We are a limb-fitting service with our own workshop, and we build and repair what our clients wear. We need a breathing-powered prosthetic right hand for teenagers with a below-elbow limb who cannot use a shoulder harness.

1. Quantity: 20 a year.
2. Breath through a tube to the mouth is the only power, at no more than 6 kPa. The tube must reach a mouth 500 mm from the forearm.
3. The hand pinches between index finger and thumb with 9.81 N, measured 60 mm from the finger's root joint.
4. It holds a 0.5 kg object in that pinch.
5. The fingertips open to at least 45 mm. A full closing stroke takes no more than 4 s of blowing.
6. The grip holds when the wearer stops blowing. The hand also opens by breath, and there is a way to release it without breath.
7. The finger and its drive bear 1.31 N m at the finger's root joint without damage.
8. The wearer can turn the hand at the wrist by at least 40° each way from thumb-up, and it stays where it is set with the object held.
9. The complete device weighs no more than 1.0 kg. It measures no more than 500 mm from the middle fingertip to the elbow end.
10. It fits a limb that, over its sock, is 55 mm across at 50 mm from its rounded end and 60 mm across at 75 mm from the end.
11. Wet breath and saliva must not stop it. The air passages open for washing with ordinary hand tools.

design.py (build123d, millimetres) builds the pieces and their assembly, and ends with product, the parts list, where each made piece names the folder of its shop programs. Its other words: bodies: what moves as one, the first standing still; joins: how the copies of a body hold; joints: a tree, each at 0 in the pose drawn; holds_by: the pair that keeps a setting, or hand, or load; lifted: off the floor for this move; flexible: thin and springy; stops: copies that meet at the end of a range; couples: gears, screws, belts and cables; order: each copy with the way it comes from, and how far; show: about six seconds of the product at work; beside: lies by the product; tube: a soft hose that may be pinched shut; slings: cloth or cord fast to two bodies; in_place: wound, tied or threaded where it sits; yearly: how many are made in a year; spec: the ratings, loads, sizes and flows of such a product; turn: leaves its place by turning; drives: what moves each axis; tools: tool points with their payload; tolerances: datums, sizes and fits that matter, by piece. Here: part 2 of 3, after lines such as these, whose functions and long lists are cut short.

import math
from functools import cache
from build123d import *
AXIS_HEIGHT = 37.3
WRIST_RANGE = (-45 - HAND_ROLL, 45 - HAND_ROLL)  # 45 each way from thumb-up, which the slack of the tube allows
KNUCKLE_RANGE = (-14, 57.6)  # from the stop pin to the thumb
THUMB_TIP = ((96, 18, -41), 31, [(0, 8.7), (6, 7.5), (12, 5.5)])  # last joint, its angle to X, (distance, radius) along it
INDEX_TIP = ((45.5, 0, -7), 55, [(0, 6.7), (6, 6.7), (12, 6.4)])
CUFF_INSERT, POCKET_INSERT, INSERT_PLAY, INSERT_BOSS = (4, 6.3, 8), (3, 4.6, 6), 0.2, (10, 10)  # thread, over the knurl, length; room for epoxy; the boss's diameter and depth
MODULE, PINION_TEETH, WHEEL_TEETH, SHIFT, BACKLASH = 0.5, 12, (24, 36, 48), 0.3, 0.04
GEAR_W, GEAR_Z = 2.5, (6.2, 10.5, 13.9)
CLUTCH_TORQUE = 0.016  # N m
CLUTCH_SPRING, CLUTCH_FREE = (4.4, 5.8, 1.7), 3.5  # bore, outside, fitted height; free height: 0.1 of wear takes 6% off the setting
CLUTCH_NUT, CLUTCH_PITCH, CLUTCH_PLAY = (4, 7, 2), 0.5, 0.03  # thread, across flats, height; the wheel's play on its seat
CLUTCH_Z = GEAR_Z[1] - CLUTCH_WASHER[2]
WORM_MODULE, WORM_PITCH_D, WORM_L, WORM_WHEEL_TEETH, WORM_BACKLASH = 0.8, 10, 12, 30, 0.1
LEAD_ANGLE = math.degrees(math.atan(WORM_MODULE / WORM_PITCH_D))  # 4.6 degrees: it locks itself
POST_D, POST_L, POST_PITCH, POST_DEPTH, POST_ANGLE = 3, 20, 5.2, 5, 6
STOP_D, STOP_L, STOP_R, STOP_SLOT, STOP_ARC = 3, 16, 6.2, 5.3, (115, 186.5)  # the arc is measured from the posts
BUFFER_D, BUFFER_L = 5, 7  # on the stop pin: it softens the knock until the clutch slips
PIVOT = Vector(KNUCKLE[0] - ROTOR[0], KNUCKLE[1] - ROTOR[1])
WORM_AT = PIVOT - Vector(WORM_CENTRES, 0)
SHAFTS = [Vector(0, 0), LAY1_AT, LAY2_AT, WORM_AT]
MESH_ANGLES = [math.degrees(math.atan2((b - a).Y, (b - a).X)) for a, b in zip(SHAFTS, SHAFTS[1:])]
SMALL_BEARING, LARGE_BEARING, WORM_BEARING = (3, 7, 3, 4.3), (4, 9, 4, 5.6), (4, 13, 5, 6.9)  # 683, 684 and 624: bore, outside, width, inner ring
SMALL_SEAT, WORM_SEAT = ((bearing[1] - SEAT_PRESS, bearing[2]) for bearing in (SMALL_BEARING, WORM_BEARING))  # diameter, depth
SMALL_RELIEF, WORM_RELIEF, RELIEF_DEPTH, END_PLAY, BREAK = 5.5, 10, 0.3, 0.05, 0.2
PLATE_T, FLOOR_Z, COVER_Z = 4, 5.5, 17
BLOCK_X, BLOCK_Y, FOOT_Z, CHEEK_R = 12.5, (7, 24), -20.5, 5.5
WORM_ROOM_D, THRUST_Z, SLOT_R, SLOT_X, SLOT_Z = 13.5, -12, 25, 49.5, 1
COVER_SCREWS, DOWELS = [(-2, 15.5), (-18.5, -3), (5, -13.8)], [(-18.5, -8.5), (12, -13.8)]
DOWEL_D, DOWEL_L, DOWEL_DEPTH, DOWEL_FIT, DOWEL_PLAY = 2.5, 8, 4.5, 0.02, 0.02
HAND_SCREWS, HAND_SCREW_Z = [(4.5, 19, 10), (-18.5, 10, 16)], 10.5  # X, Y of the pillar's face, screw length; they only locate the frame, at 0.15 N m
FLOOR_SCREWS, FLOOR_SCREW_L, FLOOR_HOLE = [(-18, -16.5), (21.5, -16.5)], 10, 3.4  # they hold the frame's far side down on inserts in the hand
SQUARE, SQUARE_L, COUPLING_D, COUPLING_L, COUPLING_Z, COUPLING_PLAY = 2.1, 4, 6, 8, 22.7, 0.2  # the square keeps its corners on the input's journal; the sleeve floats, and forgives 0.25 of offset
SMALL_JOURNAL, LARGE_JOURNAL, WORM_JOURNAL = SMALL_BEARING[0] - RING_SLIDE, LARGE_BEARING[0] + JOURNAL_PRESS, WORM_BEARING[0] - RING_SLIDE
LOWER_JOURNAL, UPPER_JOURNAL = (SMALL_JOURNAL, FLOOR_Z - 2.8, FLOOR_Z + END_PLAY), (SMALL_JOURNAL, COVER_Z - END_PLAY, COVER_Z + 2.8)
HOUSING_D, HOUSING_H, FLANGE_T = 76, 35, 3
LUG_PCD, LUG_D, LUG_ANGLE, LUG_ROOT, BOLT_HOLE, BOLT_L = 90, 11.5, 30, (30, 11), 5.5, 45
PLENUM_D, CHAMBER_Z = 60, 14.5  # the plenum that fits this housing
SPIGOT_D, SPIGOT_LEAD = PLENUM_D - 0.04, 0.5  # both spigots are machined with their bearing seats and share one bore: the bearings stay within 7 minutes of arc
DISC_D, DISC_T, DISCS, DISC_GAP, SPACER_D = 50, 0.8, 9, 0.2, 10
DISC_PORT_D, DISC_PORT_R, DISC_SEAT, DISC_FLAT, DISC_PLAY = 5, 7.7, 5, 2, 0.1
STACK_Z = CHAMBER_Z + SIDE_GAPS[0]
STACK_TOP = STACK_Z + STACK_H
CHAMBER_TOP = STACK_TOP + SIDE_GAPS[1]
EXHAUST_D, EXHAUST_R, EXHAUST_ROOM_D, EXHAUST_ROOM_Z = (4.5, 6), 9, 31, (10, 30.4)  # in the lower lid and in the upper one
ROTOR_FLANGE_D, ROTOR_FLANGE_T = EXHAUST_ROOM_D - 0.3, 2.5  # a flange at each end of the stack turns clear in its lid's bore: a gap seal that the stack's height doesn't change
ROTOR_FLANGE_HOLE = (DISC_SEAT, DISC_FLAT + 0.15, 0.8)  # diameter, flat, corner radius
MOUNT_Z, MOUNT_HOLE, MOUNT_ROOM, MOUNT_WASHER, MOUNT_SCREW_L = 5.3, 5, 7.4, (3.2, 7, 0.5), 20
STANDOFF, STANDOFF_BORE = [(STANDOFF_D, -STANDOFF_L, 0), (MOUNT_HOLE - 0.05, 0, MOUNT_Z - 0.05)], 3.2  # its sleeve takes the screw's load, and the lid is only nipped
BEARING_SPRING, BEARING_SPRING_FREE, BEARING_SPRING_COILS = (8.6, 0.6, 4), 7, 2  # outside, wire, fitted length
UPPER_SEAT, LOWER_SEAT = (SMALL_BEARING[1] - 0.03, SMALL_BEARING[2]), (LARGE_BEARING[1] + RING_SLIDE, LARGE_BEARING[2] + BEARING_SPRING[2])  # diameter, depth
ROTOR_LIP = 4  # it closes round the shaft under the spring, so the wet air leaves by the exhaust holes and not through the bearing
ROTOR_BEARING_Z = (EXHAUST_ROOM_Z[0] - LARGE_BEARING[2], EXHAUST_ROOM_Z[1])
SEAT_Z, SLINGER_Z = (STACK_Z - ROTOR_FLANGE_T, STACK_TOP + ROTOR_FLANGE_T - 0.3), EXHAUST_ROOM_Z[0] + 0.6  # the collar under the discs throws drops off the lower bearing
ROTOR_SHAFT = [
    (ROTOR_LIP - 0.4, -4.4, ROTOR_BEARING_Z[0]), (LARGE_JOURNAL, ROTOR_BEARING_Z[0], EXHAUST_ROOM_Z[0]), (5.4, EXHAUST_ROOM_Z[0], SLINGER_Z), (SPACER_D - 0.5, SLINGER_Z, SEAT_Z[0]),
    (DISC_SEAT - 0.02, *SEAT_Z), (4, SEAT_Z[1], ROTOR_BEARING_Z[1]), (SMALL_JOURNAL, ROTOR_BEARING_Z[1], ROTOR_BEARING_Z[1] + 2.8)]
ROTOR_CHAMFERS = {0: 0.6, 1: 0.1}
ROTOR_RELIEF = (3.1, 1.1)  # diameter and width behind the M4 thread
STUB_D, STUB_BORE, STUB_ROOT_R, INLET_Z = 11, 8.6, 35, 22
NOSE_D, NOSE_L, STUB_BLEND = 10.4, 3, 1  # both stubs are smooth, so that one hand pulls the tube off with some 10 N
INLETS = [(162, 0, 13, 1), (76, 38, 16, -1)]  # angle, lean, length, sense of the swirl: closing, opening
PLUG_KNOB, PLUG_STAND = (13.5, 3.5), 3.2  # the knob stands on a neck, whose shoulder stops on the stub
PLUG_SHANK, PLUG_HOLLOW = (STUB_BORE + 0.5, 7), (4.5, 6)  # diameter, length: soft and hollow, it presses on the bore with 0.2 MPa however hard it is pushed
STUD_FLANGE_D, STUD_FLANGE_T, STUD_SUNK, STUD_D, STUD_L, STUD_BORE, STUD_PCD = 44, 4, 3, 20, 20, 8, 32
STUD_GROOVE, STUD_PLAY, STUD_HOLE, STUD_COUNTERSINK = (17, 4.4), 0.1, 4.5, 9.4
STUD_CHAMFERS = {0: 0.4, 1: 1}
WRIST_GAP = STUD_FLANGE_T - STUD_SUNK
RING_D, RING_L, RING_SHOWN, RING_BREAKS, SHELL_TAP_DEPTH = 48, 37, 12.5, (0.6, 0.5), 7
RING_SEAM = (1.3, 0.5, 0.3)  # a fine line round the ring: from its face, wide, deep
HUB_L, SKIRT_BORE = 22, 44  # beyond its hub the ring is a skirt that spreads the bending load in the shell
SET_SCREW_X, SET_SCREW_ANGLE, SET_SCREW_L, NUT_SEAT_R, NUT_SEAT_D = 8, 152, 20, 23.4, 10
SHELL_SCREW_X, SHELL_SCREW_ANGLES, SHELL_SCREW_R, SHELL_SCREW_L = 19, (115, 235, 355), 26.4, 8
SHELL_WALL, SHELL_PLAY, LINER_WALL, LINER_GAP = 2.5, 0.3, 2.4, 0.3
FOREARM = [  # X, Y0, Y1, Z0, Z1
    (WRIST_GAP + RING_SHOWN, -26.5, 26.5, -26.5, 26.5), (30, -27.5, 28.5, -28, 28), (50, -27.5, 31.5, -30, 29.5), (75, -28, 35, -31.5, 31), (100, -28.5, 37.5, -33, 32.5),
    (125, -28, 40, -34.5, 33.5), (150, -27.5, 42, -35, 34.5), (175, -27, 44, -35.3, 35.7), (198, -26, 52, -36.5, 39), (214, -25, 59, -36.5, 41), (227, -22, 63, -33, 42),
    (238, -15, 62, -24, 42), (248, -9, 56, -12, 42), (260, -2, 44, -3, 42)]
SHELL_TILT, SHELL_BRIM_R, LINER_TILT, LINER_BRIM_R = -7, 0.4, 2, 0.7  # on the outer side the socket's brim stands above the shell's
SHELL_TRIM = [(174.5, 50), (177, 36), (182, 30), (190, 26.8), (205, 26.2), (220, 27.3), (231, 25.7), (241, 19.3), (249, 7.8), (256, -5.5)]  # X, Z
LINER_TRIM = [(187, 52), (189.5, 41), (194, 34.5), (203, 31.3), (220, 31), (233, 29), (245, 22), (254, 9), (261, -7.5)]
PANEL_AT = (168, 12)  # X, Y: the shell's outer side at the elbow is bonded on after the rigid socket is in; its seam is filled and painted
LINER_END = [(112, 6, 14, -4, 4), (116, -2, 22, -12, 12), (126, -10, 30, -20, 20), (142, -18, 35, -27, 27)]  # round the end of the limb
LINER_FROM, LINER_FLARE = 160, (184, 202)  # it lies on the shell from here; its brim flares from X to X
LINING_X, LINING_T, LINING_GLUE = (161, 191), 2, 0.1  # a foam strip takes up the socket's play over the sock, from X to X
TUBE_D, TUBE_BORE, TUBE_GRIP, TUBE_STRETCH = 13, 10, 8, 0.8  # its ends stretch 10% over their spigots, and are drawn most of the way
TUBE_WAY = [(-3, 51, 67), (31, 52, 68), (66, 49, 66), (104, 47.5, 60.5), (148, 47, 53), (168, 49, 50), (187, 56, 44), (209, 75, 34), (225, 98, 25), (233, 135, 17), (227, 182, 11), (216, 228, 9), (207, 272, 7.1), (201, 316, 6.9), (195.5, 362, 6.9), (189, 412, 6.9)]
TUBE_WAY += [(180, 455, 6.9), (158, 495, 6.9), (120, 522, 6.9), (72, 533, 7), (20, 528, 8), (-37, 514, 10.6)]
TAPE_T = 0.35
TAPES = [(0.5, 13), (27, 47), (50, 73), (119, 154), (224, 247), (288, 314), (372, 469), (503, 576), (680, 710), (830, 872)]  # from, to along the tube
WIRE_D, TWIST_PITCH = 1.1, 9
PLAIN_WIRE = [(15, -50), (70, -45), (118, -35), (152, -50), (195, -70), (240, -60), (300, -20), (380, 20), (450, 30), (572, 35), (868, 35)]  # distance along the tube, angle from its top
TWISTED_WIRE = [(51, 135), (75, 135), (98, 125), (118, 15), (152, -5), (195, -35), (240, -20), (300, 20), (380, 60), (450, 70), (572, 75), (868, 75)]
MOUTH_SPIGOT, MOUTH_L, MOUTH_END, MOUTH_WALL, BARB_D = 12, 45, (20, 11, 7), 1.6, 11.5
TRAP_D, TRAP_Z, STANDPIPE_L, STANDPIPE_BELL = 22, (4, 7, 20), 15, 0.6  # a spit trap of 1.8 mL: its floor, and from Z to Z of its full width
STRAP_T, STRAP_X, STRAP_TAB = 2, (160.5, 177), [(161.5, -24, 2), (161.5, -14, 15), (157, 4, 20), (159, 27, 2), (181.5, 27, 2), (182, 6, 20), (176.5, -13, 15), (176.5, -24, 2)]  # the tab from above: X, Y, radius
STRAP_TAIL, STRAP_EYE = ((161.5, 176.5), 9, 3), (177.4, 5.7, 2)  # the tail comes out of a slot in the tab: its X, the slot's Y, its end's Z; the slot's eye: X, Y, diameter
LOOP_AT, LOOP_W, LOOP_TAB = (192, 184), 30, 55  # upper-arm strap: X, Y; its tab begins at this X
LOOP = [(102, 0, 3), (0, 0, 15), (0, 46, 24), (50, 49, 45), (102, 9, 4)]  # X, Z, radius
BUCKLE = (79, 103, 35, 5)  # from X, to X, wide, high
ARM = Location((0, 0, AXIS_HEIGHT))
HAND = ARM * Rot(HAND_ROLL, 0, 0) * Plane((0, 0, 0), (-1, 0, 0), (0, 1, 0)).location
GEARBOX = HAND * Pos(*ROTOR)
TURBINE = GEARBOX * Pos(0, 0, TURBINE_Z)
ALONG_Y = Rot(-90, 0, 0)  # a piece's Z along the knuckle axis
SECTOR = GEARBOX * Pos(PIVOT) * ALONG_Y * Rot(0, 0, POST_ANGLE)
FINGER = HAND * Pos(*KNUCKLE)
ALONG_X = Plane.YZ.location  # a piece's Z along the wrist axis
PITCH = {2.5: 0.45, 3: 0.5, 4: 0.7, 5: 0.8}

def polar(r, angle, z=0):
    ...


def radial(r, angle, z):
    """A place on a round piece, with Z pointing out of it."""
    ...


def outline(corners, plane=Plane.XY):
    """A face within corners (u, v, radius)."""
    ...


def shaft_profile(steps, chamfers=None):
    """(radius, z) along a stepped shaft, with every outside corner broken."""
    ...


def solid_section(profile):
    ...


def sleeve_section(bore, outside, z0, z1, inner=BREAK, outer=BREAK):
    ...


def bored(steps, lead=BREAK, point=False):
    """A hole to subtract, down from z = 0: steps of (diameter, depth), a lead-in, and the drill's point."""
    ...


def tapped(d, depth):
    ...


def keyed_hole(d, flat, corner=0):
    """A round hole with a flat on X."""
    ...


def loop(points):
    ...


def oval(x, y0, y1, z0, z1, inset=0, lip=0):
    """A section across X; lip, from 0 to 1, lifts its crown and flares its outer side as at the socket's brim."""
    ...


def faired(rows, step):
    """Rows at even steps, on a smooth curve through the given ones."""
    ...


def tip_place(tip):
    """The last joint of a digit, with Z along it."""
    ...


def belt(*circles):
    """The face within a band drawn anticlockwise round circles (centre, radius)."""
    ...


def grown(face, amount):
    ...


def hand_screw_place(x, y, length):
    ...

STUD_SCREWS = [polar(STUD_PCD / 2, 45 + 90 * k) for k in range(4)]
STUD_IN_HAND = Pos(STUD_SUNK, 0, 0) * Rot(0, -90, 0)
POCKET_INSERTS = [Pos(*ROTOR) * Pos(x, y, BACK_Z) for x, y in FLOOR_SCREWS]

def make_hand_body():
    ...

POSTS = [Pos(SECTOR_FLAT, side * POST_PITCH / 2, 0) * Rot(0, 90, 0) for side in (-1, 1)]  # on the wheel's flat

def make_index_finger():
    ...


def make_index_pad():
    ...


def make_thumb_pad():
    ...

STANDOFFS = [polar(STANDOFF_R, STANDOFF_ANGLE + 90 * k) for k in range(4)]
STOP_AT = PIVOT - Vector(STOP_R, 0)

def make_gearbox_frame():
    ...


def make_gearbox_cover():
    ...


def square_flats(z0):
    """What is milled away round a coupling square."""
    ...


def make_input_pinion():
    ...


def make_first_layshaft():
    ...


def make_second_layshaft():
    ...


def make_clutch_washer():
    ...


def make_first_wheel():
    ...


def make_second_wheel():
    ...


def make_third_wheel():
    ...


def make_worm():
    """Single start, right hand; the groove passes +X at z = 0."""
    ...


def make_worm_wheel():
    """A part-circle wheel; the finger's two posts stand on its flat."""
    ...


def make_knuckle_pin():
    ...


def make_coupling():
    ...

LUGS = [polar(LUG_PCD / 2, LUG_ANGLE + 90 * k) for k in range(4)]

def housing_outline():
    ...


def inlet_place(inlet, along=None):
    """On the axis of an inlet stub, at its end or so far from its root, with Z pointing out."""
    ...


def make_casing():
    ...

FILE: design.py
def make_lower_lid():
    with BuildPart() as lid:
        extrude(housing_outline(), FLANGE_T)
        fillet(lid.edges().group_by(Axis.Z)[0], 1.2)
        revolve(solid_section(shaft_profile([(SPIGOT_D, 1, CHAMBER_Z)], {0: SPIGOT_LEAD})), Axis.Z)
        with Locations((0, 0, CHAMBER_Z)):
            add(bored([(EXHAUST_ROOM_D, CHAMBER_Z - EXHAUST_ROOM_Z[0])]), mode=Mode.SUBTRACT)
        with Locations((0, 0, EXHAUST_ROOM_Z[0])):
            add(bored([LOWER_SEAT, (ROTOR_LIP, EXHAUST_ROOM_Z[0])]), mode=Mode.SUBTRACT)
            with Locations(*STANDOFFS):
                CounterBoreHole(MOUNT_HOLE / 2, MOUNT_ROOM / 2, EXHAUST_ROOM_Z[0] - MOUNT_Z)
            with PolarLocations(EXHAUST_R, 4, LUG_ANGLE):
                Hole(EXHAUST_D[0] / 2)
        with Locations(*LUGS):
            Hole(BOLT_HOLE / 2)
    return lid.part


def make_upper_lid():
    with BuildPart() as lid:
        extrude(Pos(0, 0, HOUSING_H - FLANGE_T) * housing_outline(), FLANGE_T)
        chamfer(lid.edges().group_by(Axis.Z)[-1] + lid.edges().group_by(Axis.Z)[0], 0.4)
        revolve(solid_section(shaft_profile([(SPIGOT_D, CHAMBER_TOP, HOUSING_H - 1)], {0: SPIGOT_LEAD})), Axis.Z)
        with Locations(Pos(0, 0, CHAMBER_TOP) * Rot(180, 0, 0)):
            add(bored([(EXHAUST_ROOM_D, EXHAUST_ROOM_Z[1] - CHAMBER_TOP)]), mode=Mode.SUBTRACT)
        with Locations(Pos(0, 0, EXHAUST_ROOM_Z[1]) * Rot(180, 0, 0)):
            add(bored([UPPER_SEAT, (SMALL_RELIEF, UPPER_SEAT[1] + RELIEF_DEPTH)]), mode=Mode.SUBTRACT)
        with Locations((0, 0, HOUSING_H)):
            with PolarLocations(EXHAUST_R, 4, LUG_ANGLE):
                Hole(EXHAUST_D[1] / 2)
            with Locations(*LUGS):
                Hole(BOLT_HOLE / 2)
    return lid.part


DISC_PORTS = [polar(DISC_PORT_R, LUG_ANGLE + 90 * k) for k in range(4)]


def ported_disc(d, thick, seat):
    with BuildPart() as disc:
        Cylinder(d / 2, thick, align=(Align.CENTER, Align.CENTER, Align.MIN))
        extrude(seat, thick, dir=(0, 0, 1), mode=Mode.SUBTRACT)
        with Locations(*DISC_PORTS):
            Hole(DISC_PORT_D / 2)
    return disc.part


def make_disc():
    return ported_disc(DISC_D, DISC_T, keyed_hole(DISC_SEAT + 2 * DISC_PLAY, DISC_FLAT + DISC_PLAY))


def make_rotor_flange():
    return ported_disc(ROTOR_FLANGE_D, ROTOR_FLANGE_T, keyed_hole(*ROTOR_FLANGE_HOLE))


def make_bearing_spring():
    outside, wire, fitted = BEARING_SPRING
    with BuildPart() as spring:
        revolve(sleeve_section(outside - 2 * wire, outside, 0, fitted, 0, 0), Axis.Z)
    return spring.part


def make_rotor_shaft():
    with BuildPart() as shaft:
        revolve(solid_section(shaft_profile(ROTOR_SHAFT, ROTOR_CHAMFERS)), Axis.Z)
        revolve(sleeve_section(ROTOR_RELIEF[0], 5, ROTOR_SHAFT[5][1], ROTOR_SHAFT[5][1] + ROTOR_RELIEF[1], 0, 0), Axis.Z, mode=Mode.SUBTRACT)
        with Locations((DISC_FLAT, 0, SEAT_Z[0])):
            Box(2, DISC_SEAT, SEAT_Z[1] - SEAT_Z[0], align=(Align.MIN, Align.CENTER, Align.MIN), mode=Mode.SUBTRACT)
        extrude(square_flats(ROTOR_SHAFT[0][1]), SQUARE_L, mode=Mode.SUBTRACT)
    return shaft.part


def make_standoff():
    with BuildPart() as standoff:
        revolve(solid_section(shaft_profile(STANDOFF)), Axis.Z)
        Hole(STANDOFF_BORE / 2)
    return standoff.part


def make_plug():
    (d, h), (shank, length), (hollow, depth), draft = PLUG_KNOB, PLUG_SHANK, PLUG_HOLLOW, 0.1
    seat, tip = -PLUG_STAND, -PLUG_STAND - length
    inside = [(0, tip + depth, 0), (hollow / 2 - draft, tip + depth, 1), (hollow / 2, tip, 0)]
    outside = [(STUB_BORE / 2 - 0.4, tip, 0), (shank / 2 - draft, tip + 1.5, 0), (shank / 2, seat, 0), (NOSE_D / 2, seat, 0), (NOSE_D / 2 + draft, 0, 0)]
    with BuildPart() as plug:
        revolve(outline([*inside, *outside, (d / 2, 0, 1), (d / 2, h, 1.5), (0, h, 0)], Plane.XZ), Axis.Z)
    return plug.part


# ================================================================ wrist and forearm
GROOVE_Z = SET_SCREW_X + STUD_SUNK - STUD_GROOVE[1] / 2
STUD_PROFILE = shaft_profile([(STUD_FLANGE_D, 0, STUD_FLANGE_T), (STUD_D - STUD_PLAY, STUD_FLANGE_T, STUD_FLANGE_T + STUD_L)], STUD_CHAMFERS)


def make_wrist_stud():
    with BuildPart() as stud:
        revolve(solid_section(STUD_PROFILE), Axis.Z)
        revolve(sleeve_section(STUD_GROOVE[0], STUD_D + 1, GROOVE_Z, GROOVE_Z + STUD_GROOVE[1], 0, 0), Axis.Z, mode=Mode.SUBTRACT)
        with Locations((0, 0, STUD_FLANGE_T + STUD_L)):
            Hole(STUD_BORE / 2)
        with Locations(*(p + Vector(0, 0, STUD_FLANGE_T) for p in STUD_SCREWS)):
            add(bored([(STUD_HOLE, STUD_FLANGE_T)], (STUD_COUNTERSINK - STUD_HOLE) / 2), mode=Mode.SUBTRACT)
    return stud.part


def make_wrist_ring():
    with BuildPart() as ring:
        revolve(sleeve_section(STUD_D, RING_D, 0, RING_L, *RING_BREAKS), Axis.Z)
        revolve(sleeve_section(RING_D - 2 * RING_SEAM[2], RING_D + 1, RING_SEAM[0], RING_SEAM[0] + RING_SEAM[1], 0, 0), Axis.Z, mode=Mode.SUBTRACT)
        with Locations((0, 0, RING_L)):
            add(bored([(SKIRT_BORE, RING_L - HUB_L)], RING_BREAKS[0]), mode=Mode.SUBTRACT)
        with Locations(radial(RING_D / 2, 0, SET_SCREW_X - WRIST_GAP)):
            add(bored([(NUT_SEAT_D, RING_D / 2 - NUT_SEAT_R), (4, RING_D / 2 - 5)], 0), mode=Mode.SUBTRACT)
        with Locations(*(radial(RING_D / 2, a - SET_SCREW_ANGLE, SHELL_SCREW_X - WRIST_GAP) for a in SHELL_SCREW_ANGLES)):
            add(tapped(2.5, SHELL_TAP_DEPTH), mode=Mode.SUBTRACT)
    return ring.part


FOREARM_ROWS = faired(FOREARM, 8)


def trimmed(line, tilt):
    """All that lies above a trim line, seen from the side."""
    with BuildSketch(Plane.XZ.rotated((tilt, 0, 0)).offset(50)) as side:
        with BuildLine():
            Spline(*line)
            Polyline(line[-1], (280, line[-1][1]), (280, line[0][1]), line[0])
        make_face()
    return side.sketch


@cache
def whole_shell():
    mouth, ledge, r, neck = FOREARM[0][0], WRIST_GAP + RING_L, (RING_D + SHELL_PLAY) / 2, SKIRT_BORE / 2
    cone = ledge - RING_BREAKS[1] - SHELL_PLAY / 2  # the ring's chamfer stops on a cone of 45 degrees, which prints without support
    seat = [(r + 0.4, mouth), (r, mouth + 0.4), (r, cone), (neck, cone + r - neck), (neck, mouth + RING_L)]
    with BuildPart() as shell:
        loft([oval(*row) for row in FOREARM_ROWS])
        loft([oval(*row, SHELL_WALL) for row in FOREARM_ROWS if row[0] > ledge + 2], mode=Mode.SUBTRACT)
        extrude(trimmed(SHELL_TRIM, SHELL_TILT), -130, mode=Mode.SUBTRACT)
        fillet(shell.faces().filter_by(GeomType.EXTRUSION).edges(), SHELL_BRIM_R)
        revolve(ALONG_X * solid_section(seat), Axis.X, mode=Mode.SUBTRACT)
        with Locations(*(ALONG_X * radial(SHELL_SCREW_R + 2, a, SHELL_SCREW_X) for a in SHELL_SCREW_ANGLES)):
            add(bored([(5.4, 2), (2.9, 6)], 0), mode=Mode.SUBTRACT)
    return shell.part


def parted_shell(mode):
    with BuildPart() as shell:
        add(whole_shell())
        with Locations(PANEL_AT):
            Box(100, 60, 100, align=(Align.MIN, Align.MIN, Align.CENTER), mode=mode)
    return shell.part


def make_forearm_shell():
    return parted_shell(Mode.SUBTRACT)


def make_elbow_panel():
    return parted_shell(Mode.INTERSECT)


def socket_rows():
    """The socket's outside, from the end of the limb, and how far its brim has flared at X."""
    inset, (begin, end) = SHELL_WALL + LINER_GAP, LINER_FLARE
    lying = [(x, y0 + inset, y1 - inset, z0 + inset, z1 - inset) for x, y0, y1, z0, z1 in FOREARM_ROWS if x > LINER_FROM]
    return faired(LINER_END + lying, 6), lambda x: (1 - math.cos(math.pi * min(max((x - begin) / (end - begin), 0), 1))) / 2


@cache
def make_inner_socket():
    rows, lip = socket_rows()
    inside = [(x + LINER_WALL * max(1 - k / 8, 0), *rest) for k, (x, *rest) in enumerate(rows)]
    with BuildPart() as liner:
        loft([oval(*row, 0, lip(row[0])) for row in rows])
        loft([oval(*row, LINER_WALL, lip(row[0])) for row in inside], mode=Mode.SUBTRACT)
        extrude(trimmed(LINER_TRIM, LINER_TILT), -130, mode=Mode.SUBTRACT)
        fillet(liner.faces().filter_by(GeomType.EXTRUSION).edges(), LINER_BRIM_R)
    return liner.part


def make_socket_lining():
    """A foam strip round the inside of the socket, its ends butted."""
    (begin, end), depth = LINING_X, LINER_WALL + LINING_GLUE
    rows, lip = socket_rows()
    near = [row for row in rows if begin - 20 < row[0] < end + 20]
    with BuildPart() as lining:
        loft([oval(*row, depth, lip(row[0])) for row in near])
        with Locations(((begin + end) / 2, 0, 0)):
            Box(end - begin, 150, 150, mode=Mode.INTERSECT)
        loft([oval(*row, depth + LINING_T, lip(row[0])) for row in near], mode=Mode.SUBTRACT)
    return lining.part


# ================================================================ breathing tube
TUBE_MOUTH = TURBINE * inlet_place(INLETS[0], INLETS[0][2] - TUBE_GRIP)
TUBE_PATH = Edge.make_spline([(TUBE_MOUTH * Pos(0, 0, s)).position for s in (0, TUBE_GRIP / 2, TUBE_GRIP)] + [Vector(p) for p in TUBE_WAY])
TUBE_L = TUBE_PATH.length


@cache
def on_tube(s):
    """The plane across the tube so far from the turbine, with X upward."""
    within = min(max(s, 0), TUBE_L)
    at, way = TUBE_PATH @ (within / TUBE_L), TUBE_PATH % (within / TUBE_L)
    return Plane(at + way * (s - within), way.cross(Vector(0, 0, 1)).cross(way), way)


def lay(table, s):
    """The angle at which a wire lies on the tube."""
    (s0, a0), (s1, a1) = next(pair for pair in zip(table, table[1:]) if s <= pair[1][0] or pair[1] == table[-1])
    t = min(max((s - s0) / (s1 - s0), 0), 1)
    return a0 + (a1 - a0) * t * t * (3 - 2 * t)


def stations(start, end, step):
    count = max(round((end - start) / step), 2)
    return [start + (end - start) * k / count for k in range(count + 1)]


def across_tube(s, points):
    return loop([on_tube(s).from_local_coords(p) for p in points])


def long_loft(sections, each=10):
    """One solid through many sections, lofted a length at a time."""
    lengths = [Solid.make_loft([f.outer_wire() for f in sections[k : k + each + 1]]) for k in range(0, len(sections) - 1, each)]
    return Solid(Shell([sections[0], sections[-1], *(length.faces().sort_by(SortBy.AREA)[-1] for length in lengths)]))


def make_tube():
    with BuildPart() as tube:
        for d, stretch, past, mode in ((TUBE_D, 0, 0, Mode.ADD), (TUBE_BORE, TUBE_STRETCH, 0.5, Mode.SUBTRACT)):
            radius = lambda s: (d + stretch * min(max((24 - min(s, TUBE_L - s)) / 12, 0), 1)) / 2
            add(long_loft([across_tube(s, [polar(radius(s), a) for a in range(0, 360, 30)]) for s in stations(-past, TUBE_L + past, 6)]), mode=mode)
    return tube.part


def make_plain_wire():
    with BuildPart() as wire:
        add(long_loft([across_tube(s, [polar((TUBE_D + WIRE_D) / 2, lay(PLAIN_WIRE, s)) + polar(WIRE_D / 2, a) for a in range(0, 360, 60)]) for s in stations(PLAIN_WIRE[0][0], PLAIN_WIRE[-1][0], 6)]))
    return wire.part


def make_twisted_strand(turn):
    with BuildPart() as wire:
        add(long_loft([
            across_tube(s, [polar(TUBE_D / 2 + WIRE_D + 0.05, lay(TWISTED_WIRE, s)) + polar(WIRE_D / 2 + 0.02, turn + 360 * s / TWIST_PITCH) + polar(WIRE_D / 2, a) for a in range(0, 360, 60)])
            for s in stations(TWISTED_WIRE[0][0], TWISTED_WIRE[-1][0], TWIST_PITCH / 6)], 12))
    return wire.part


def taped(s, grow):
    """The section of a tape drawn round the tube and its wires."""
    r = TUBE_D / 2
    tube, plain = ((0, 0), r + grow), (polar(r + WIRE_D / 2, lay(PLAIN_WIRE, s)), WIRE_D / 2 + grow)
    twisted = (polar(r + WIRE_D + 0.05, lay(TWISTED_WIRE, s)), WIRE_D + 0.05 + grow)
    if s < PLAIN_WIRE[0][0]:
        return on_tube(s) * Face(Wire.make_circle(r + grow))
    if s < TAPES[1][1] + 1:
        return on_tube(s) * belt(tube, plain)
    return on_tube(s) * (belt(tube, plain, tube, twisted) if s < TAPES[2][1] + 1 else belt(tube, plain, twisted))


def make_tape(start, end):
    with BuildPart() as tape:
        loft([taped(s, TAPE_T) for s in stations(start, end, 6)])
        loft([taped(s, 0) for s in stations(start - 0.2, end + 0.2, 6)], mode=Mode.SUBTRACT)
    return tape.part


def make_mouthpiece():
    """Spit runs down the wall into the moat round the standpipe, and is tipped out after use; the air goes on through the pipe."""
    (floor, full, top), (wide, high, bite), barb = TRAP_Z, MOUTH_END, NOSE_L - MOUTH_SPIGOT
    moat = STUB_D / 2 + (TRAP_D - STUB_D) / 2 * floor / full - MOUTH_WALL
    with BuildPart() as mouth:
        for wall, foot, mode in ((0, (STUB_D / 2, 0), Mode.ADD), (MOUTH_WALL, (moat, floor), Mode.SUBTRACT)):
            revolve(solid_section([foot, (TRAP_D / 2 - wall, full), (TRAP_D / 2 - wall, top)]), Axis.Z, mode=mode)
            with BuildSketch(Plane.XY.offset(top)):
                Circle(TRAP_D / 2 - wall)
            with BuildSketch(Plane.XY.offset(MOUTH_L - bite)) as lips:
                Ellipse(high / 2 - wall, wide / 2 - wall)
            loft(mode=mode)
            extrude(lips.sketch, bite, mode=mode)
        fillet(mouth.edges().group_by(Axis.Z)[-1], 0.5)
        revolve(solid_section([(NOSE_D / 2, -MOUTH_SPIGOT), (BARB_D / 2, barb), (STUB_D / 2, barb + 0.3), (STUB_D / 2, STANDPIPE_L - 2), (STUB_D / 2 + STANDPIPE_BELL, STANDPIPE_L)]), Axis.Z)
        with Locations((0, 0, STANDPIPE_L)):
            add(bored([(STUB_BORE, STANDPIPE_L + MOUTH_SPIGOT)], STANDPIPE_BELL), mode=Mode.SUBTRACT)
    return mouth.part


def strap_section(x, grow):
    """Round the forearm and the tube."""
    a, b = next(pair for pair in zip(FOREARM_ROWS, FOREARM_ROWS[1:]) if pair[1][0] > x)
    _, y0, y1, z0, z1 = (p + (q - p) * (x - a[0]) / (b[0] - a[0]) for p, q in zip(a, b))
    s = min(range(150, 250), key=lambda s: abs(on_tube(s).origin.X - x))
    bundle = on_tube(s).from_local_coords(polar(WIRE_D, lay(TWISTED_WIRE, s) - 10))
    return Plane.YZ.offset(x) * belt((((y0 + y1) / 2, (z0 + z1) / 2), (z1 - z0) / 2 + grow), ((bundle.Y, bundle.Z - AXIS_HEIGHT), TUBE_D / 2 + WIRE_D + 0.1 + grow))


def make_forearm_strap():
    wide = (STRAP_X[0] - 6, STRAP_X[1] + 6)
    with BuildPart() as tab:
        loft([strap_section(x, 2 * STRAP_T - 0.5) for x in wide])
        extrude(outline(STRAP_TAB), 50, dir=(0, 0, 1), mode=Mode.INTERSECT)
    with BuildPart() as tail:
        loft([strap_section(x, 3 * STRAP_T - 1.5) for x in STRAP_TAIL[0]])
        with Locations((wide[0], *STRAP_TAIL[1:])):
            Box(wide[1] - wide[0], 50, 50, align=(Align.MIN, Align.MAX, Align.MIN), mode=Mode.INTERSECT)
    with BuildPart() as strap:
        loft([strap_section(x, STRAP_T) for x in STRAP_X])
        add([tab.part, tail.part])
        with Locations(STRAP_EYE[:2]):
            Cylinder(STRAP_EYE[2] / 2, 50, align=(Align.CENTER, Align.CENTER, Align.MIN), mode=Mode.SUBTRACT)
        loft([strap_section(x, 0) for x in wide], mode=Mode.SUBTRACT)
    return strap.part


def make_arm_strap():
    band = outline(LOOP, Plane.XZ)
    with BuildPart() as tab:
        extrude(grown(band, 1.2), LOOP_W / 2 + 1, both=True)
        extrude(outline([(LOOP_TAB, -LOOP_W / 2 - 1, 14), (110, -LOOP_W / 2 - 1, 0), (110, LOOP_W / 2 + 1, 0), (LOOP_TAB, LOOP_W / 2 + 1, 14)], Plane.XY.offset(BUCKLE[3] - 1)), 60, dir=(0, 0, 1), mode=Mode.INTERSECT)
    with BuildPart() as strap:
        extrude(band, LOOP_W / 2, both=True)
        add(tab.part)
        extrude(grown(band, -STRAP_T), LOOP_W, both=True, mode=Mode.SUBTRACT)
        with BuildSketch():
            with Locations(((BUCKLE[0] + BUCKLE[1]) / 2, 0)):
                RectangleRounded(BUCKLE[1] - BUCKLE[0], BUCKLE[2], 3)
                Rectangle(BUCKLE[1] - BUCKLE[0] - 6, LOOP_W - 2, mode=Mode.SUBTRACT)
        extrude(amount=BUCKLE[3])
    return strap.part


# ================================================================ standard parts
def make_screw(d, length, head, socket):
    """head: the half section above the shank; socket: across flats, depth."""
    top, lead = max(z for _, z in head), 0.12 * d
    with BuildPart() as screw:
        revolve(solid_section([(d / 2 - lead, -length), (d / 2, lead - length), *head]), Axis.Z)
        with BuildSketch(Plane.XY.offset(top)):
            RegularPolygon(socket[0] / 2, 6, major_radius=False)
        extrude(amount=-socket[1], mode=Mode.SUBTRACT)
    return screw.part


def make_cap_screw(d, length):
    head, key = {2.5: (4.5, 2), 3: (5.5, 2.5)}[d]
    return make_screw(d, length, [(d / 2, 0), (head / 2, 0), (head / 2, 0.9 * d), (head / 2 - 0.1 * d, d)], (key, 0.55 * d))


def make_countersunk_screw(d, length):
    return make_screw(d, length, [(d / 2, -0.62 * d), (1.12 * d, 0)], ({2.5: 1.5, 4: 2.5}[d], 0.45 * d))


def make_pan_screw(d, length):
    r, high = {2.5: (2.5, 2.1), 5: (4.75, 3.7)}[d]
    with BuildPart() as screw:
        revolve(solid_section([(0.38 * d, -length), (d / 2, 0.12 * d - length), (d / 2, 0), (r, 0), (r, high)]), Axis.Z)
        fillet(screw.edges().group_by(Axis.Z)[-1], 0.5 * high)
        with BuildSketch(Plane.XY.offset(high)):
            Rectangle(d, 0.2 * d)
            Rectangle(0.2 * d, d)
        extrude(amount=-0.45 * d, mode=Mode.SUBTRACT)
    return screw.part


def make_nut(d, flats, high, collar=0):
    with BuildPart() as nut:
        with BuildSketch():
            RegularPolygon(flats / 2, 6, major_radius=False)
        extrude(amount=high)
        revolve(solid_section([(flats / 2, 0), (0.6 * flats, 0.07 * flats), (0.6 * flats, high - 0.07 * flats), (flats / 2, high)]), Axis.Z, mode=Mode.INTERSECT)
        if collar:
            revolve(solid_section([(0.47 * flats, high), (0.47 * flats, high + collar - 0.6), (0.4 * flats, high + collar)]), Axis.Z)
        Hole(d / 2)
    return nut.part


def make_sleeve(bore, outside, high, inner=0, outer=0):
    with BuildPart() as sleeve:
        revolve(sleeve_section(bore, outside, 0, high, inner, outer), Axis.Z)
    return sleeve.part


def make_insert(d, outside, length):
    with BuildPart() as insert:
        revolve(sleeve_section(d, outside, -length, 0, 0, 0), Axis.Z)
    return insert.part


def make_dowel(d, length):
    with BuildPart() as dowel:
        revolve(solid_section(shaft_profile([(d, 0, length)], {0: d / 10})), Axis.Z)
    return dowel.part


def make_inner_ring(bearing):
    return make_sleeve(bearing[0], bearing[3], bearing[2], BREAK, 0)


def make_outer_ring(bearing):
    return make_sleeve(bearing[3] + 0.4, bearing[1], bearing[2], 0, 0.3)

# ================================================================ places
SMALL_SEATS = [GEARBOX * Pos(p) * Pos(0, 0, z) for z in (FLOOR_Z - SMALL_BEARING[2], COVER_Z) for p in SHAFTS[:3]] + [TURBINE * Pos(0, 0, ROTOR_BEARING_Z[1])]
LARGE_SEAT = TURBINE * Pos(0, 0, ROTOR_BEARING_Z[0])
WORM_SEATS = [GEARBOX * Pos(WORM_AT) * Pos(0, 0, z) for z in (THRUST_Z - WORM_BEARING[2], COVER_Z)]
PINIONS = [GEARBOX * Pos(SHAFTS[k]) * Rot(0, 0, MESH_ANGLES[k]) for k in range(3)]
WHEELS = [GEARBOX * Pos(SHAFTS[k + 1]) * Pos(0, 0, GEAR_Z[k]) * Rot(0, 0, MESH_ANGLES[k] + 180 + 180 / WHEEL_TEETH[k]) for k in range(3)]
SPINDLE = TURBINE * Rot(0, 0, MESH_ANGLES[0])
STUD = HAND * STUD_IN_HAND
WRIST = ARM * ALONG_X
PLUG = TURBINE * inlet_place(INLETS[1], INLETS[1][2] + PLUG_STAND)
MOUTHPIECE = on_tube(TUBE_L).location

if __name__ == "__main__":
    disc, shim = make_disc(), make_sleeve(DISC_SEAT + 0.06, SPACER_D, DISC_GAP)
    bolt, washer, lock_nut = make_pan_screw(5, BOLT_L), make_sleeve(5.3, 10, 1), make_nut(5, 8, 4.7, 1.5)
    assembly = Compound(children=[
        ARM * make_forearm_shell(),  # Forearm shell-1
        ARM * make_elbow_panel(),  # Elbow panel-1
        ARM * make_inner_socket(),  # Inner socket-1
        ARM * make_socket_lining(),  # Socket lining-1
        WRIST * Pos(0, 0, WRIST_GAP) * Rot(0, 0, SET_SCREW_ANGLE) * make_wrist_ring(),  # Wrist ring-1
        *[WRIST * radial(SHELL_SCREW_R, a, SHELL_SCREW_X) * make_pan_screw(2.5, SHELL_SCREW_L) for a in SHELL_SCREW_ANGLES],  # Shell screw
        WRIST * radial(STUD_GROOVE[0] / 2 + SET_SCREW_L, SET_SCREW_ANGLE, SET_SCREW_X) * make_screw(4, SET_SCREW_L, [(2, 0)], (2, 2.5)),  # Wrist screw-1
        WRIST * radial(NUT_SEAT_R, SET_SCREW_ANGLE, SET_SCREW_X) * make_nut(4, 7, 2),  # Thin nut-1
        STUD * make_wrist_stud(),  # Wrist stud-1
        *[STUD * Pos(p) * Pos(0, 0, STUD_FLANGE_T - 0.22) * make_countersunk_screw(4, 12) for p in STUD_SCREWS],  # Stud screw
        *[STUD * Pos(p) * make_insert(*CUFF_INSERT) for p in STUD_SCREWS],  # Cuff insert
        *[HAND * place * make_insert(*POCKET_INSERT) for place in POCKET_INSERTS],  # Pocket insert
        HAND * make_hand_body(),  # Hand body-1
        HAND * tip_place(THUMB_TIP) * make_thumb_pad(),  # Thumb pad-1
        FINGER * make_index_finger(),  # Index finger-1
        FINGER * tip_place(INDEX_TIP) * make_index_pad(),  # Index pad-1
        GEARBOX * make_gearbox_frame(),  # Gearbox frame-1
        GEARBOX * Pos(0, 0, COVER_Z) * make_gearbox_cover(),  # Gearbox cover-1
        *[GEARBOX * Pos(x, y, COVER_Z + PLATE_T) * make_countersunk_screw(2.5, 8) for x, y in COVER_SCREWS],  # Cover screw
        *[GEARBOX * Pos(x, y, COVER_Z - DOWEL_DEPTH) * make_dowel(DOWEL_D, DOWEL_L) for x, y in DOWELS],  # Cover dowel
        GEARBOX * hand_screw_place(*HAND_SCREWS[0]) * make_cap_screw(2.5, HAND_SCREWS[0][2]),  # Short hand screw-1
        GEARBOX * hand_screw_place(*HAND_SCREWS[1]) * make_cap_screw(2.5, HAND_SCREWS[1][2]),  # Long hand screw-1
        *[GEARBOX * Pos(x, y, FLOOR_Z) * make_cap_screw(3, FLOOR_SCREW_L) for x, y in FLOOR_SCREWS],  # Floor screw
        PINIONS[0] * make_input_pinion(),  # Input pinion-1
        PINIONS[1] * make_first_layshaft(),  # First layshaft-1
        PINIONS[2] * make_second_layshaft(),  # Second layshaft-1
        WHEELS[0] * make_first_wheel(),  # First wheel-1
        WHEELS[1] * make_second_wheel(),  # Second wheel-1
        *[PINIONS[2] * Pos(0, 0, z) * make_clutch_washer() for z in (GEAR_Z[1] + GEAR_W, CLUTCH_Z)],  # Clutch washer
        PINIONS[2] * Pos(0, 0, CLUTCH_Z - CLUTCH_SPRING[2]) * make_sleeve(*CLUTCH_SPRING),  # Clutch spring-1
        PINIONS[2] * Pos(0, 0, CLUTCH_Z - CLUTCH_SPRING[2] - CLUTCH_NUT[2]) * make_nut(*CLUTCH_NUT),  # Clutch nut-1
        WHEELS[2] * Pos(0, 0, GEAR_W) * Rot(180, 0, 0) * make_third_wheel(),  # Third wheel-1
        GEARBOX * Pos(WORM_AT) * make_worm(),  # Worm-1
        SECTOR * make_worm_wheel(),  # Worm wheel-1
        *[SECTOR * post * Pos(0, 0, -POST_DEPTH) * make_dowel(POST_D, POST_L) for post in POSTS],  # Finger post
        GEARBOX * Pos(PIVOT.X, BLOCK_Y[1]) * ALONG_Y * make_knuckle_pin(),  # Knuckle pin-1
        GEARBOX * Pos(STOP_AT.X, PIVOT.Y - BUFFER_L / 2) * ALONG_Y * make_sleeve(STOP_D, BUFFER_D, BUFFER_L),  # Stop buffer-1
        GEARBOX * Pos(STOP_AT.X, BLOCK_Y[1] - STOP_L) * ALONG_Y * make_dowel(STOP_D, STOP_L),  # Stop pin-1
        *[place * make_inner_ring(SMALL_BEARING) for place in SMALL_SEATS],  # Small bearing inner
        *[place * make_outer_ring(SMALL_BEARING) for place in SMALL_SEATS],  # Small bearing outer
        LARGE_SEAT * make_inner_ring(LARGE_BEARING),  # Large bearing inner-1
        LARGE_SEAT * make_outer_ring(LARGE_BEARING),  # Large bearing outer-1
        *[place * make_inner_ring(WORM_BEARING) for place in WORM_SEATS],  # Worm bearing inner
        *[place * make_outer_ring(WORM_BEARING) for place in WORM_SEATS],  # Worm bearing outer
        PINIONS[0] * Pos(0, 0, COUPLING_Z) * make_coupling(),  # Coupling-1
        *[TURBINE * Pos(p) * make_standoff() for p in STANDOFFS],  # Standoff
        *[TURBINE * Pos(p) * Pos(0, 0, MOUNT_Z) * make_sleeve(*MOUNT_WASHER) for p in STANDOFFS],  # Turbine washer
        *[TURBINE * Pos(p) * Pos(0, 0, MOUNT_Z + MOUNT_WASHER[2]) * make_cap_screw(3, MOUNT_SCREW_L) for p in STANDOFFS],  # Turbine screw
        TURBINE * make_lower_lid(),  # Lower lid-1
        LARGE_SEAT * Pos(0, 0, -BEARING_SPRING[2]) * make_bearing_spring(),  # Bearing spring-1
        TURBINE * make_casing(),  # Casing-1
        TURBINE * make_upper_lid(),  # Upper lid-1
        SPINDLE * make_rotor_shaft(),  # Rotor shaft-1
        *[SPINDLE * Pos(0, 0, STACK_Z + k * (DISC_T + DISC_GAP)) * disc for k in range(DISCS)],  # Disc
        *[SPINDLE * Pos(0, 0, STACK_Z + DISC_T + k * (DISC_T + DISC_GAP)) * shim for k in range(DISCS - 1)],  # Disc spacer
        *[SPINDLE * Pos(0, 0, z) * make_rotor_flange() for z in (SEAT_Z[0], STACK_TOP)],  # Rotor flange
        SPINDLE * Pos(0, 0, STACK_TOP + ROTOR_FLANGE_T) * washer,  # Rotor washer-1
        SPINDLE * Pos(0, 0, STACK_TOP + ROTOR_FLANGE_T + 1) * make_nut(4, 7, 2),  # Rotor nut-1
        *[TURBINE * Pos(p) * Pos(0, 0, HOUSING_H + 1) * bolt for p in LUGS],  # Housing bolt
        *[TURBINE * Pos(p) * Pos(0, 0, z) * washer for z in (HOUSING_H, -1) for p in LUGS],  # Housing washer
        *[TURBINE * Pos(p) * Pos(0, 0, -1) * Rot(180, 0, 0) * lock_nut for p in LUGS],  # Housing nut
        PLUG * make_plug(),  # Plug-1
        Location() * make_tube(),  # Breathing tube-1
        MOUTHPIECE * make_mouthpiece(),  # Mouthpiece-1
        Location() * make_plain_wire(),  # Plain wire-1
        Location() * make_twisted_strand(0),  # First strand-1
        Location() * make_twisted_strand(180),  # Second strand-1
        Location() * make_tape(*TAPES[0]),  # Tape A-1
        Location() * make_tape(*TAPES[1]),  # Tape B-1
        Location() * make_tape(*TAPES[2]),  # Tape C-1
        Location() * make_tape(*TAPES[3]),  # Tape D-1
        Location() * make_tape(*TAPES[4]),  # Tape E-1
        Location() * make_tape(*TAPES[5]),  # Tape F-1
        Location() * make_tape(*TAPES[6]),  # Tape G-1
        Location() * make_tape(*TAPES[7]),  # Tape H-1
        Location() * make_tape(*TAPES[8]),  # Tape I-1
        Location() * make_tape(*TAPES[9]),  # Tape J-1
        ARM * make_forearm_strap(),  # Forearm strap-1
        Pos(*LOOP_AT) * make_arm_strap(),  # Arm strap-1
    ])


# ================================================================ product
def point(place, *at):
    return [round(v, 3) for v in (place * Pos(*(at or (0, 0, 0)))).position]


def way(place, *along):
    return [round(v, 6) for v in (place * Pos(*along)).position - place.position]


def copies(name, *numbers):
    return [f"{name}-{n}" for n in numbers]


def bearing(size, n):
    return [f"{size} bearing inner-{n}", f"{size} bearing outer-{n}"]


def put(names, direction, travel):
    return {"put": names if isinstance(names, list) else [names], "from": direction, "travel": travel}


def hinge(name, place, **more):
    return {"name": name, "type": "hinge", "on": "hand", "moves": name, "at": point(place), "axis": way(place, 0, 0, 1), **more}


def bought_insert(insert, grams):
    d, outside, length = insert
    return {"bought": f"knurled brass insert M{d} x {length}, outside {outside}", "material": "brass C360", "finish": "brass", "grams": grams,
            "threads": [{"male": False, "d": d, "pitch": PITCH[d], "from": [0, 0, 0], "to": [0, 0, -length]}]}


def held(band, *points):
    """Round fits whose band lies evenly about the drawn size."""
    return {"features": [{"at": point(Pos(p)), "size": band} for p in points]}


def made(folder, material, finish, **more):
    return {"folder": folder, "material": material, "finish": finish, **more}


BACK, PALMWARD, RADIAL, X = way(HAND, 0, 0, 1), way(HAND, 0, 0, -1), way(HAND, 0, 1, 0), [1, 0, 0]
FOUR, TAPE_NAMES = (1, 2, 3, 4), [f"Tape {c}" for c in "ABCDEFGHIJ"]
RATIO = WORM_WHEEL_TEETH * math.prod(z / PINION_TEETH for z in WHEEL_TEETH)  # 720
TURBINE_RPM, TURBINE_TORQUE = 2500, 0.0025
SPUR_EFFICIENCY, WORM_EFFICIENCY = 0.97, math.tan(math.radians(LEAD_ANGLE)) / math.tan(math.radians(LEAD_ANGLE + 6))  # a stage; the worm is greased
RATED_TORQUE = TURBINE_TORQUE * RATIO * SPUR_EFFICIENCY**3 * WORM_EFFICIENCY
SLIP_TORQUE = CLUTCH_TORQUE * WHEEL_TEETH[2] / PINION_TEETH * WORM_WHEEL_TEETH * SPUR_EFFICIENCY * WORM_EFFICIENCY  # 0.80 N m: the clutch slips before a hard blow stalls
PUBLISHED_TORQUE = 1.31
BLUE, YELLOW, STAINLESS, ALUMINIUM = "#3d5073 plastic", "#d3cb8f plastic", "stainless steel 303", "aluminium 6061-T6"

# Supply: breath alone, with no cell, board, sensor or cable. Mouthpiece, tube, closing inlet, nozzle, plenum, disc gaps, exhaust holes.
# A free stroke takes some 5 L, in three easy breaths, for the unloaded rotor runs up past its rated speed; held to that speed by a load, it takes 8 L.
# The worm holds between breaths. An easy blow gives 6 N at the pad, and the rotor's swing tightens that up to the clutch's setting.
# Tube and plug change places to open the finger: for wear, the tube is drawn 80 through the forearm strap, and its slack bow reaches either stub.
product = {
    "name": "Breathing-powered prosthetic hand",
    "yearly": 20,
    "pieces": {
        "Hand body": made("hand_body", "resin", BLUE),
        "Index finger": made("index_finger", "resin", BLUE),
        "Index pad": made("index_pad", "silicone", "#9db7dc plastic"),
        "Thumb pad": made("thumb_pad", "silicone", "#9db7dc plastic"),
        "Gearbox frame": made("gearbox_frame", ALUMINIUM, "aluminium"),
        "Gearbox cover": made("gearbox_cover", ALUMINIUM, "aluminium"),
        "Input pinion": made("input_pinion", STAINLESS, "stainless steel"),
        "First layshaft": made("first_layshaft", STAINLESS, "stainless steel"),
        "Second layshaft": made("second_layshaft", STAINLESS, "stainless steel", threads=[{"male": True, "d": CLUTCH_NUT[0], "pitch": CLUTCH_PITCH, "from": [0, 0, LOWER_JOURNAL[2]], "to": [0, 0, CLUTCH_Z]}]),
        "First wheel": made("first_wheel", "brass C360", "brass"),
        "Second wheel": made("second_wheel", "brass C360", "brass"),
        "Clutch washer": made("clutch_washer", "stainless steel 304", "stainless steel"),
        "Third wheel": made("third_wheel", "phosphor bronze", "black oxide"),
        "Worm": made("worm", STAINLESS, "stainless steel"),
        "Worm wheel": made("worm_wheel", "phosphor bronze", "black oxide"),
        "Knuckle pin": made("knuckle_pin", STAINLESS, "stainless steel"),
        "Coupling": made("coupling", "brass C360", "brass"),
        "Standoff": made("standoff", ALUMINIUM, "black anodised"),
        "Casing": made("casing", "ABS", YELLOW),
        "Lower lid": made("lower_lid", "ABS", YELLOW),
        "Upper lid": made("upper_lid", "ABS", YELLOW),
        "Rotor shaft": made("rotor_shaft", STAINLESS, "stainless steel"),
        "Disc": made("disc", "PET", "white plastic"),
        "Rotor flange": made("rotor_flange", "acetal (POM)", "white plastic"),
        "Bearing spring": made("bearing_spring", "stainless steel 304", "stainless steel"),
        "Plug": made("plug", "silicone", "white plastic"),
        "Mouthpiece": made("mouthpiece", "PETG", "white plastic"),
        "Wrist stud": made("wrist_stud", ALUMINIUM, "aluminium"),
        "Wrist ring": made("wrist_ring", ALUMINIUM, "aluminium", threads=[{"male": False, "d": 4, "pitch": PITCH[4], "from": [NUT_SEAT_R, 0, SET_SCREW_X - WRIST_GAP], "to": [STUD_D / 2, 0, SET_SCREW_X - WRIST_GAP]}]),
        "Forearm shell": made("forearm_shell", "PETG", "#e6cdc0 paint"),
        "Elbow panel": made("elbow_panel", "PETG", "#e6cdc0 paint"),
        "Inner socket": made("inner_socket", "PETG", "#dde2ea plastic"),
        "Small bearing inner": {"bought": "BEARING 683", "finish": "stainless steel"},  # all bearings: stainless, shielded, lightly oiled, with radial clearance MC5 for their pressed rings
        "Small bearing outer": {"bought": "BEARING 683", "finish": "stainless steel"},
        "Large bearing inner": {"bought": "BEARING 684", "finish": "stainless steel"},
        "Large bearing outer": {"bought": "BEARING 684", "finish": "stainless steel"},
        "Worm bearing inner": {"bought": "BEARING 624", "finish": "stainless steel"},
        "Worm bearing outer": {"bought": "BEARING 624", "finish": "stainless steel"},
        "Disc spacer": {"bought": "shim ring 5 x 10 x 0.2, stainless A2, DIN 988", "material": "stainless steel 304", "finish": "stainless steel", "grams": 0.092},
        "Clutch spring": {
            "bought": f"crest-to-crest wave spring for bore 6 and shaft 4, stainless, free length {CLUTCH_FREE}, 12 N at {CLUTCH_SPRING[2]}",
            "material": "stainless spring steel 301", "finish": "stainless steel", "grams": 0.09, "flexible": True},
        "Clutch nut": {"bought": "ISO4035 M4x0.5", "finish": "stainless steel"},
        "Rotor washer": {"bought": "ISO7089 M5", "finish": "stainless steel"},  # it passes over the disc seat, so a thin stack is clamped too
        "Rotor nut": {"bought": "ISO4035 M4", "finish": "stainless steel"},  # with thread-locker, as are the clutch nut and the cover, hand, floor, turbine and stud screws
        "Thin nut": {"bought": "ISO4035 M4"},
        "Housing bolt": {"bought": "ISO7045 M5x45", "finish": "zinc steel"},
        "Housing washer": {"bought": "ISO7089 M5", "finish": "zinc steel"},
        "Housing nut": {"bought": "ISO7040 M5", "finish": "zinc steel"},  # nipped up with 0.5 N m over the running torque of its nylon ring
        "Turbine screw": {"bought": "ISO4762 M3x20", "finish": "stainless steel"},
        "Turbine washer": {"bought": "ISO7089 M3", "finish": "stainless steel"},
        "Floor screw": {"bought": "ISO4762 M3x10", "finish": "stainless steel"},
        "Cover screw": {"bought": "ISO10642 M2.5x8", "finish": "stainless steel"},
        "Cover dowel": {"bought": "ISO2338 2.5x8", "finish": "stainless steel"},
        "Finger post": {"bought": "ISO2338 3x20", "finish": "stainless steel"},
        "Stop pin": {"bought": "ISO2338 3x16", "finish": "stainless steel"},
        "Stop buffer": {"bought": "polyurethane tube 5 x 3, 90 Shore A, 7 long", "material": "TPU", "finish": "black rubber", "grams": 0.1},
        "Short hand screw": {"bought": "ISO4762 M2.5x10", "finish": "stainless steel"},
        "Long hand screw": {"bought": "ISO4762 M2.5x16", "finish": "blackened steel"},
        "Stud screw": {"bought": "ISO10642 M4x12"},
        "Cuff insert": bought_insert(CUFF_INSERT, 1.2),  # all inserts are set in epoxy, since resin doesn't melt
        "Pocket insert": bought_insert(POCKET_INSERT, 0.5),
        "Wrist screw": {"bought": "ISO4026 M4x20", "finish": "stainless steel"},
        "Shell screw": {"bought": "ISO7045 M2.5x8", "finish": "stainless steel"},
        "Breathing tube": {"bought": "silicone tube 13 x 10, 900 long", "material": "silicone", "finish": "clear", "grams": 56, "tube": TUBE_D},
        "Plain wire": {"bought": "enamelled copper wire 1.1, 860 long", "material": "copper", "finish": "copper", "grams": 7.3, "flexible": True},  # the wires carry no current: they keep the tube's bends
        **{name: {"bought": "twisted copper wire 2 x 1.1, 820 long", "material": "copper", "finish": "copper", "grams": 7.1, "flexible": True} for name in ("First strand", "Second strand")},
        **{name: {"bought": f"white adhesive cloth tape, wound over {b - a:.0f} mm at {a:.0f}", "material": "fabric", "finish": "white fabric", "grams": round((b - a) / 70, 1)} for name, (a, b) in zip(TAPE_NAMES, TAPES)},
        "Forearm strap": {"bought": "hook-and-loop strap 16 x 330 with pull tab", "material": "fabric", "finish": "black fabric", "grams": 5},
        "Arm strap": {"bought": "hook-and-loop cinch strap 30 x 330 with buckle", "material": "fabric", "finish": "black fabric", "grams": 11},
        "Socket lining": {"bought": "self-adhesive EVA foam strip 30 x 2, faced with fabric, 190 long", "material": "fabric", "finish": "white fabric", "grams": 3},
    },
    "bodies": {
        "forearm": ["Forearm shell-1"],
        "hand": [
            "Hand body-1", "Thumb pad-1", "Wrist stud-1", *copies("Stud screw", *FOUR), *copies("Cuff insert", *FOUR), *copies("Pocket insert", 1, 2), *copies("Floor screw", 1, 2),
            "Gearbox frame-1", "Gearbox cover-1", *copies("Cover screw", 1, 2, 3), *copies("Cover dowel", 1, 2), "Short hand screw-1", "Long hand screw-1", "Knuckle pin-1", "Stop pin-1", "Stop buffer-1",
            *copies("Small bearing outer", *range(1, 8)), "Large bearing outer-1", *copies("Worm bearing outer", 1, 2), *copies("Standoff", *FOUR), *copies("Turbine washer", *FOUR), *copies("Turbine screw", *FOUR),
            "Lower lid-1", "Bearing spring-1", "Casing-1", "Upper lid-1", *copies("Housing bolt", *FOUR), *copies("Housing washer", *range(1, 9)), *copies("Housing nut", *FOUR), "Plug-1", "Tape A-1",
        ],
        "knuckle": ["Worm wheel-1", *copies("Finger post", 1, 2), "Index finger-1", "Index pad-1"],
        "worm": ["Worm-1", "Third wheel-1", *copies("Worm bearing inner", 1, 2)],
        "second layshaft": ["Second layshaft-1", "Second wheel-1", *copies("Clutch washer", 1, 2), "Clutch spring-1", "Clutch nut-1", *copies("Small bearing inner", 3, 6)],
        "first layshaft": ["First layshaft-1", "First wheel-1", *copies("Small bearing inner", 2, 5)],
        "rotor": [
            "Rotor shaft-1", *copies("Disc", *range(1, DISCS + 1)), *copies("Disc spacer", *range(1, DISCS)), *copies("Rotor flange", 1, 2), "Rotor washer-1", "Rotor nut-1",
            "Coupling-1", "Input pinion-1", *copies("Small bearing inner", 1, 4, 7), "Large bearing inner-1",
        ],
    },
    "joins": [
        *[[f"Small bearing outer-{n}", seat, "press"] for n, seat in enumerate(3 * ["Gearbox frame-1"] + 3 * ["Gearbox cover-1"] + ["Upper lid-1"], 1)],
        ["Worm bearing outer-1", "Gearbox frame-1", "press"], ["Worm bearing outer-2", "Gearbox cover-1", "press"], ["Large bearing inner-1", "Rotor shaft-1", "press"],
        ["First wheel-1", "First layshaft-1", "press"], ["Third wheel-1", "Worm-1", "press"],
        *[[pin, "Gearbox frame-1", "press"] for pin in ("Knuckle pin-1", "Stop pin-1", "Cover dowel-1", "Cover dowel-2")],
        *[[post, other, how] for post in copies("Finger post", 1, 2) for other, how in (("Worm wheel-1", "press"), ("Index finger-1", "glue"))],
        *[[insert, "Hand body-1", "glue"] for insert in copies("Cuff insert", *FOUR) + copies("Pocket insert", 1, 2)],
        ["Index pad-1", "Index finger-1", "press"], ["Thumb pad-1", "Hand body-1", "press"], ["Plug-1", "Casing-1", "press"],
        ["Mouthpiece-1", "Breathing tube-1", "press"], ["Breathing tube-1", "Casing-1", "press"],
        ["Inner socket-1", "Forearm shell-1", "glue"], ["Elbow panel-1", "Forearm shell-1", "glue"], ["Elbow panel-1", "Inner socket-1", "glue"],
        ["Socket lining-1", "Inner socket-1", "glue"],
        *[[f"{name}-1", "Breathing tube-1", "linked"] for name in TAPE_NAMES],  # the tape is wound tight on the tube and sticks to itself, not to the silicone
        ["Tape B-1", "Plain wire-1", "tie"], ["Tape D-1", "First strand-1", "tie"], ["Tape D-1", "Second strand-1", "tie"],
        ["Forearm strap-1", "Forearm shell-1", "tie"], ["Forearm strap-1", "Breathing tube-1", "tie"],
    ],
    "tolerances": {  # the seats of the pressed bearing rings
        "Gearbox frame": held("JS7", *(p + Vector(0, 0, FLOOR_Z - SMALL_SEAT[1] / 2) for p in SHAFTS[:3]), WORM_AT + Vector(0, 0, THRUST_Z - WORM_SEAT[1] / 2)),
        "Gearbox cover": held("JS7", *(p + Vector(0, 0, SMALL_SEAT[1] / 2) for p in SHAFTS)),
        "Upper lid": held("JS8", Vector(0, 0, ROTOR_BEARING_Z[1] + UPPER_SEAT[1] / 2)),
        "Rotor shaft": held("js5", Vector(LARGE_JOURNAL / 2, 0, ROTOR_BEARING_Z[0] + LARGE_BEARING[2] / 2)),
    },
    "joints": [
        {"name": "wrist", "type": "hinge", "on": "forearm", "moves": "hand", "at": point(ARM), "axis": X, "range": WRIST_RANGE, "holds_by": ["Wrist screw-1", "Wrist stud-1"], "lifted": True},
        hinge("knuckle", SECTOR, range=KNUCKLE_RANGE),
        hinge("worm", GEARBOX * Pos(WORM_AT)),
        hinge("second layshaft", PINIONS[2]),
        hinge("first layshaft", PINIONS[1]),
        hinge("rotor", PINIONS[0]),
    ],
    "stops": [{"joint": "knuckle", "at": KNUCKLE_RANGE[0], "between": ["Worm wheel-1", "Stop buffer-1"]}, {"joint": "knuckle", "at": KNUCKLE_RANGE[1], "between": ["Index pad-1", "Thumb pad-1"]}],
    "couples": [
        {"follows": "worm", "drive": "knuckle", "ratio": -WORM_WHEEL_TEETH, "between": ["Worm-1", "Worm wheel-1"]},
        {"follows": "second layshaft", "drive": "worm", "ratio": -WHEEL_TEETH[2] / PINION_TEETH, "between": ["Second layshaft-1", "Third wheel-1"]},
        {"follows": "first layshaft", "drive": "second layshaft", "ratio": -WHEEL_TEETH[1] / PINION_TEETH, "between": ["First layshaft-1", "Second wheel-1"]},
        {"follows": "rotor", "drive": "first layshaft", "ratio": -WHEEL_TEETH[0] / PINION_TEETH, "between": ["Input pinion-1", "First wheel-1"]},
    ],
    "drives": [{"joint": "knuckle", "by": ["Casing-1", "Disc-5"], "rated": round(RATED_TORQUE, 2), "peak": round(SLIP_TORQUE, 2), "speed": round(6 * TURBINE_RPM / RATIO, 1)}],
    "tools": [{"on": "Index pad-1", "at": point(FINGER * tip_place(INDEX_TIP), 0, 0, 12), "payload_kg": 0.5}],
    "slings": [["Breathing tube-1", "forearm", "hand"]],  # a hose, whose wires and tapes bend with it when the wrist is turned
    "order": [
        {"group": "first layshaft", "steps": [{"put": ["First layshaft-1"]}, put("First wheel-1", PALMWARD, 8)]},
        {"group": "second layshaft", "steps": [{"put": ["Second layshaft-1"]}, *[put(name, PALMWARD, 12) for name in ("Clutch washer-1", "Second wheel-1", "Clutch washer-2", "Clutch spring-1", "Clutch nut-1")]]},
        {"group": "worm", "steps": [{"put": ["Worm-1"]}, put("Third wheel-1", BACK, 13)]},
        {"group": "worm wheel", "steps": [{"put": ["Worm wheel-1"]}, put(copies("Finger post", 1, 2), way(SECTOR, 1, 0, 0), 8), put("Stop buffer-1", RADIAL, 9)]},
        {"group": "cover", "steps": [{"put": ["Gearbox cover-1"]}, *[put(bearing("Small", n), PALMWARD, 5) for n in (4, 5, 6)], put(bearing("Worm", 2), PALMWARD, 7)]},
        {"group": "gearbox", "steps": [
            {"put": ["Gearbox frame-1"]}, *[put(bearing("Small", n), BACK, 16) for n in (1, 2, 3)], put(bearing("Worm", 1), BACK, 36), put(copies("Cover dowel", 1, 2), BACK, 7),
            put("Input pinion-1", BACK, 16), put("@first layshaft", BACK, 26), put("@second layshaft", BACK, 20),
            {"put": ["@worm"], "path": [way(HAND, 0, 0, 5.2), way(HAND, *polar(0.35, MESH_ANGLES[2])), way(HAND, 0, 0, 34)]},  # held a little aside to pass the second wheel
            put("@cover", BACK, 12), put(copies("Cover screw", 1, 2, 3), BACK, 10),
            put("@worm wheel", way(HAND, 1, 0, 0), 22), put("Knuckle pin-1", RADIAL, 20), put("Stop pin-1", RADIAL, 20),
        ]},
        {"group": "rotor", "steps": [
            {"put": ["Rotor shaft-1"]}, put(bearing("Large", 1), PALMWARD, 16), put("Rotor flange-1", BACK, 22),
            *[put(name, BACK, 19) for k in range(1, DISCS) for name in (f"Disc-{k}", f"Disc spacer-{k}")], put(f"Disc-{DISCS}", BACK, 11),
            put("Rotor flange-2", BACK, 10), put("Rotor washer-1", BACK, 8), put("Rotor nut-1", BACK, 7),
        ]},
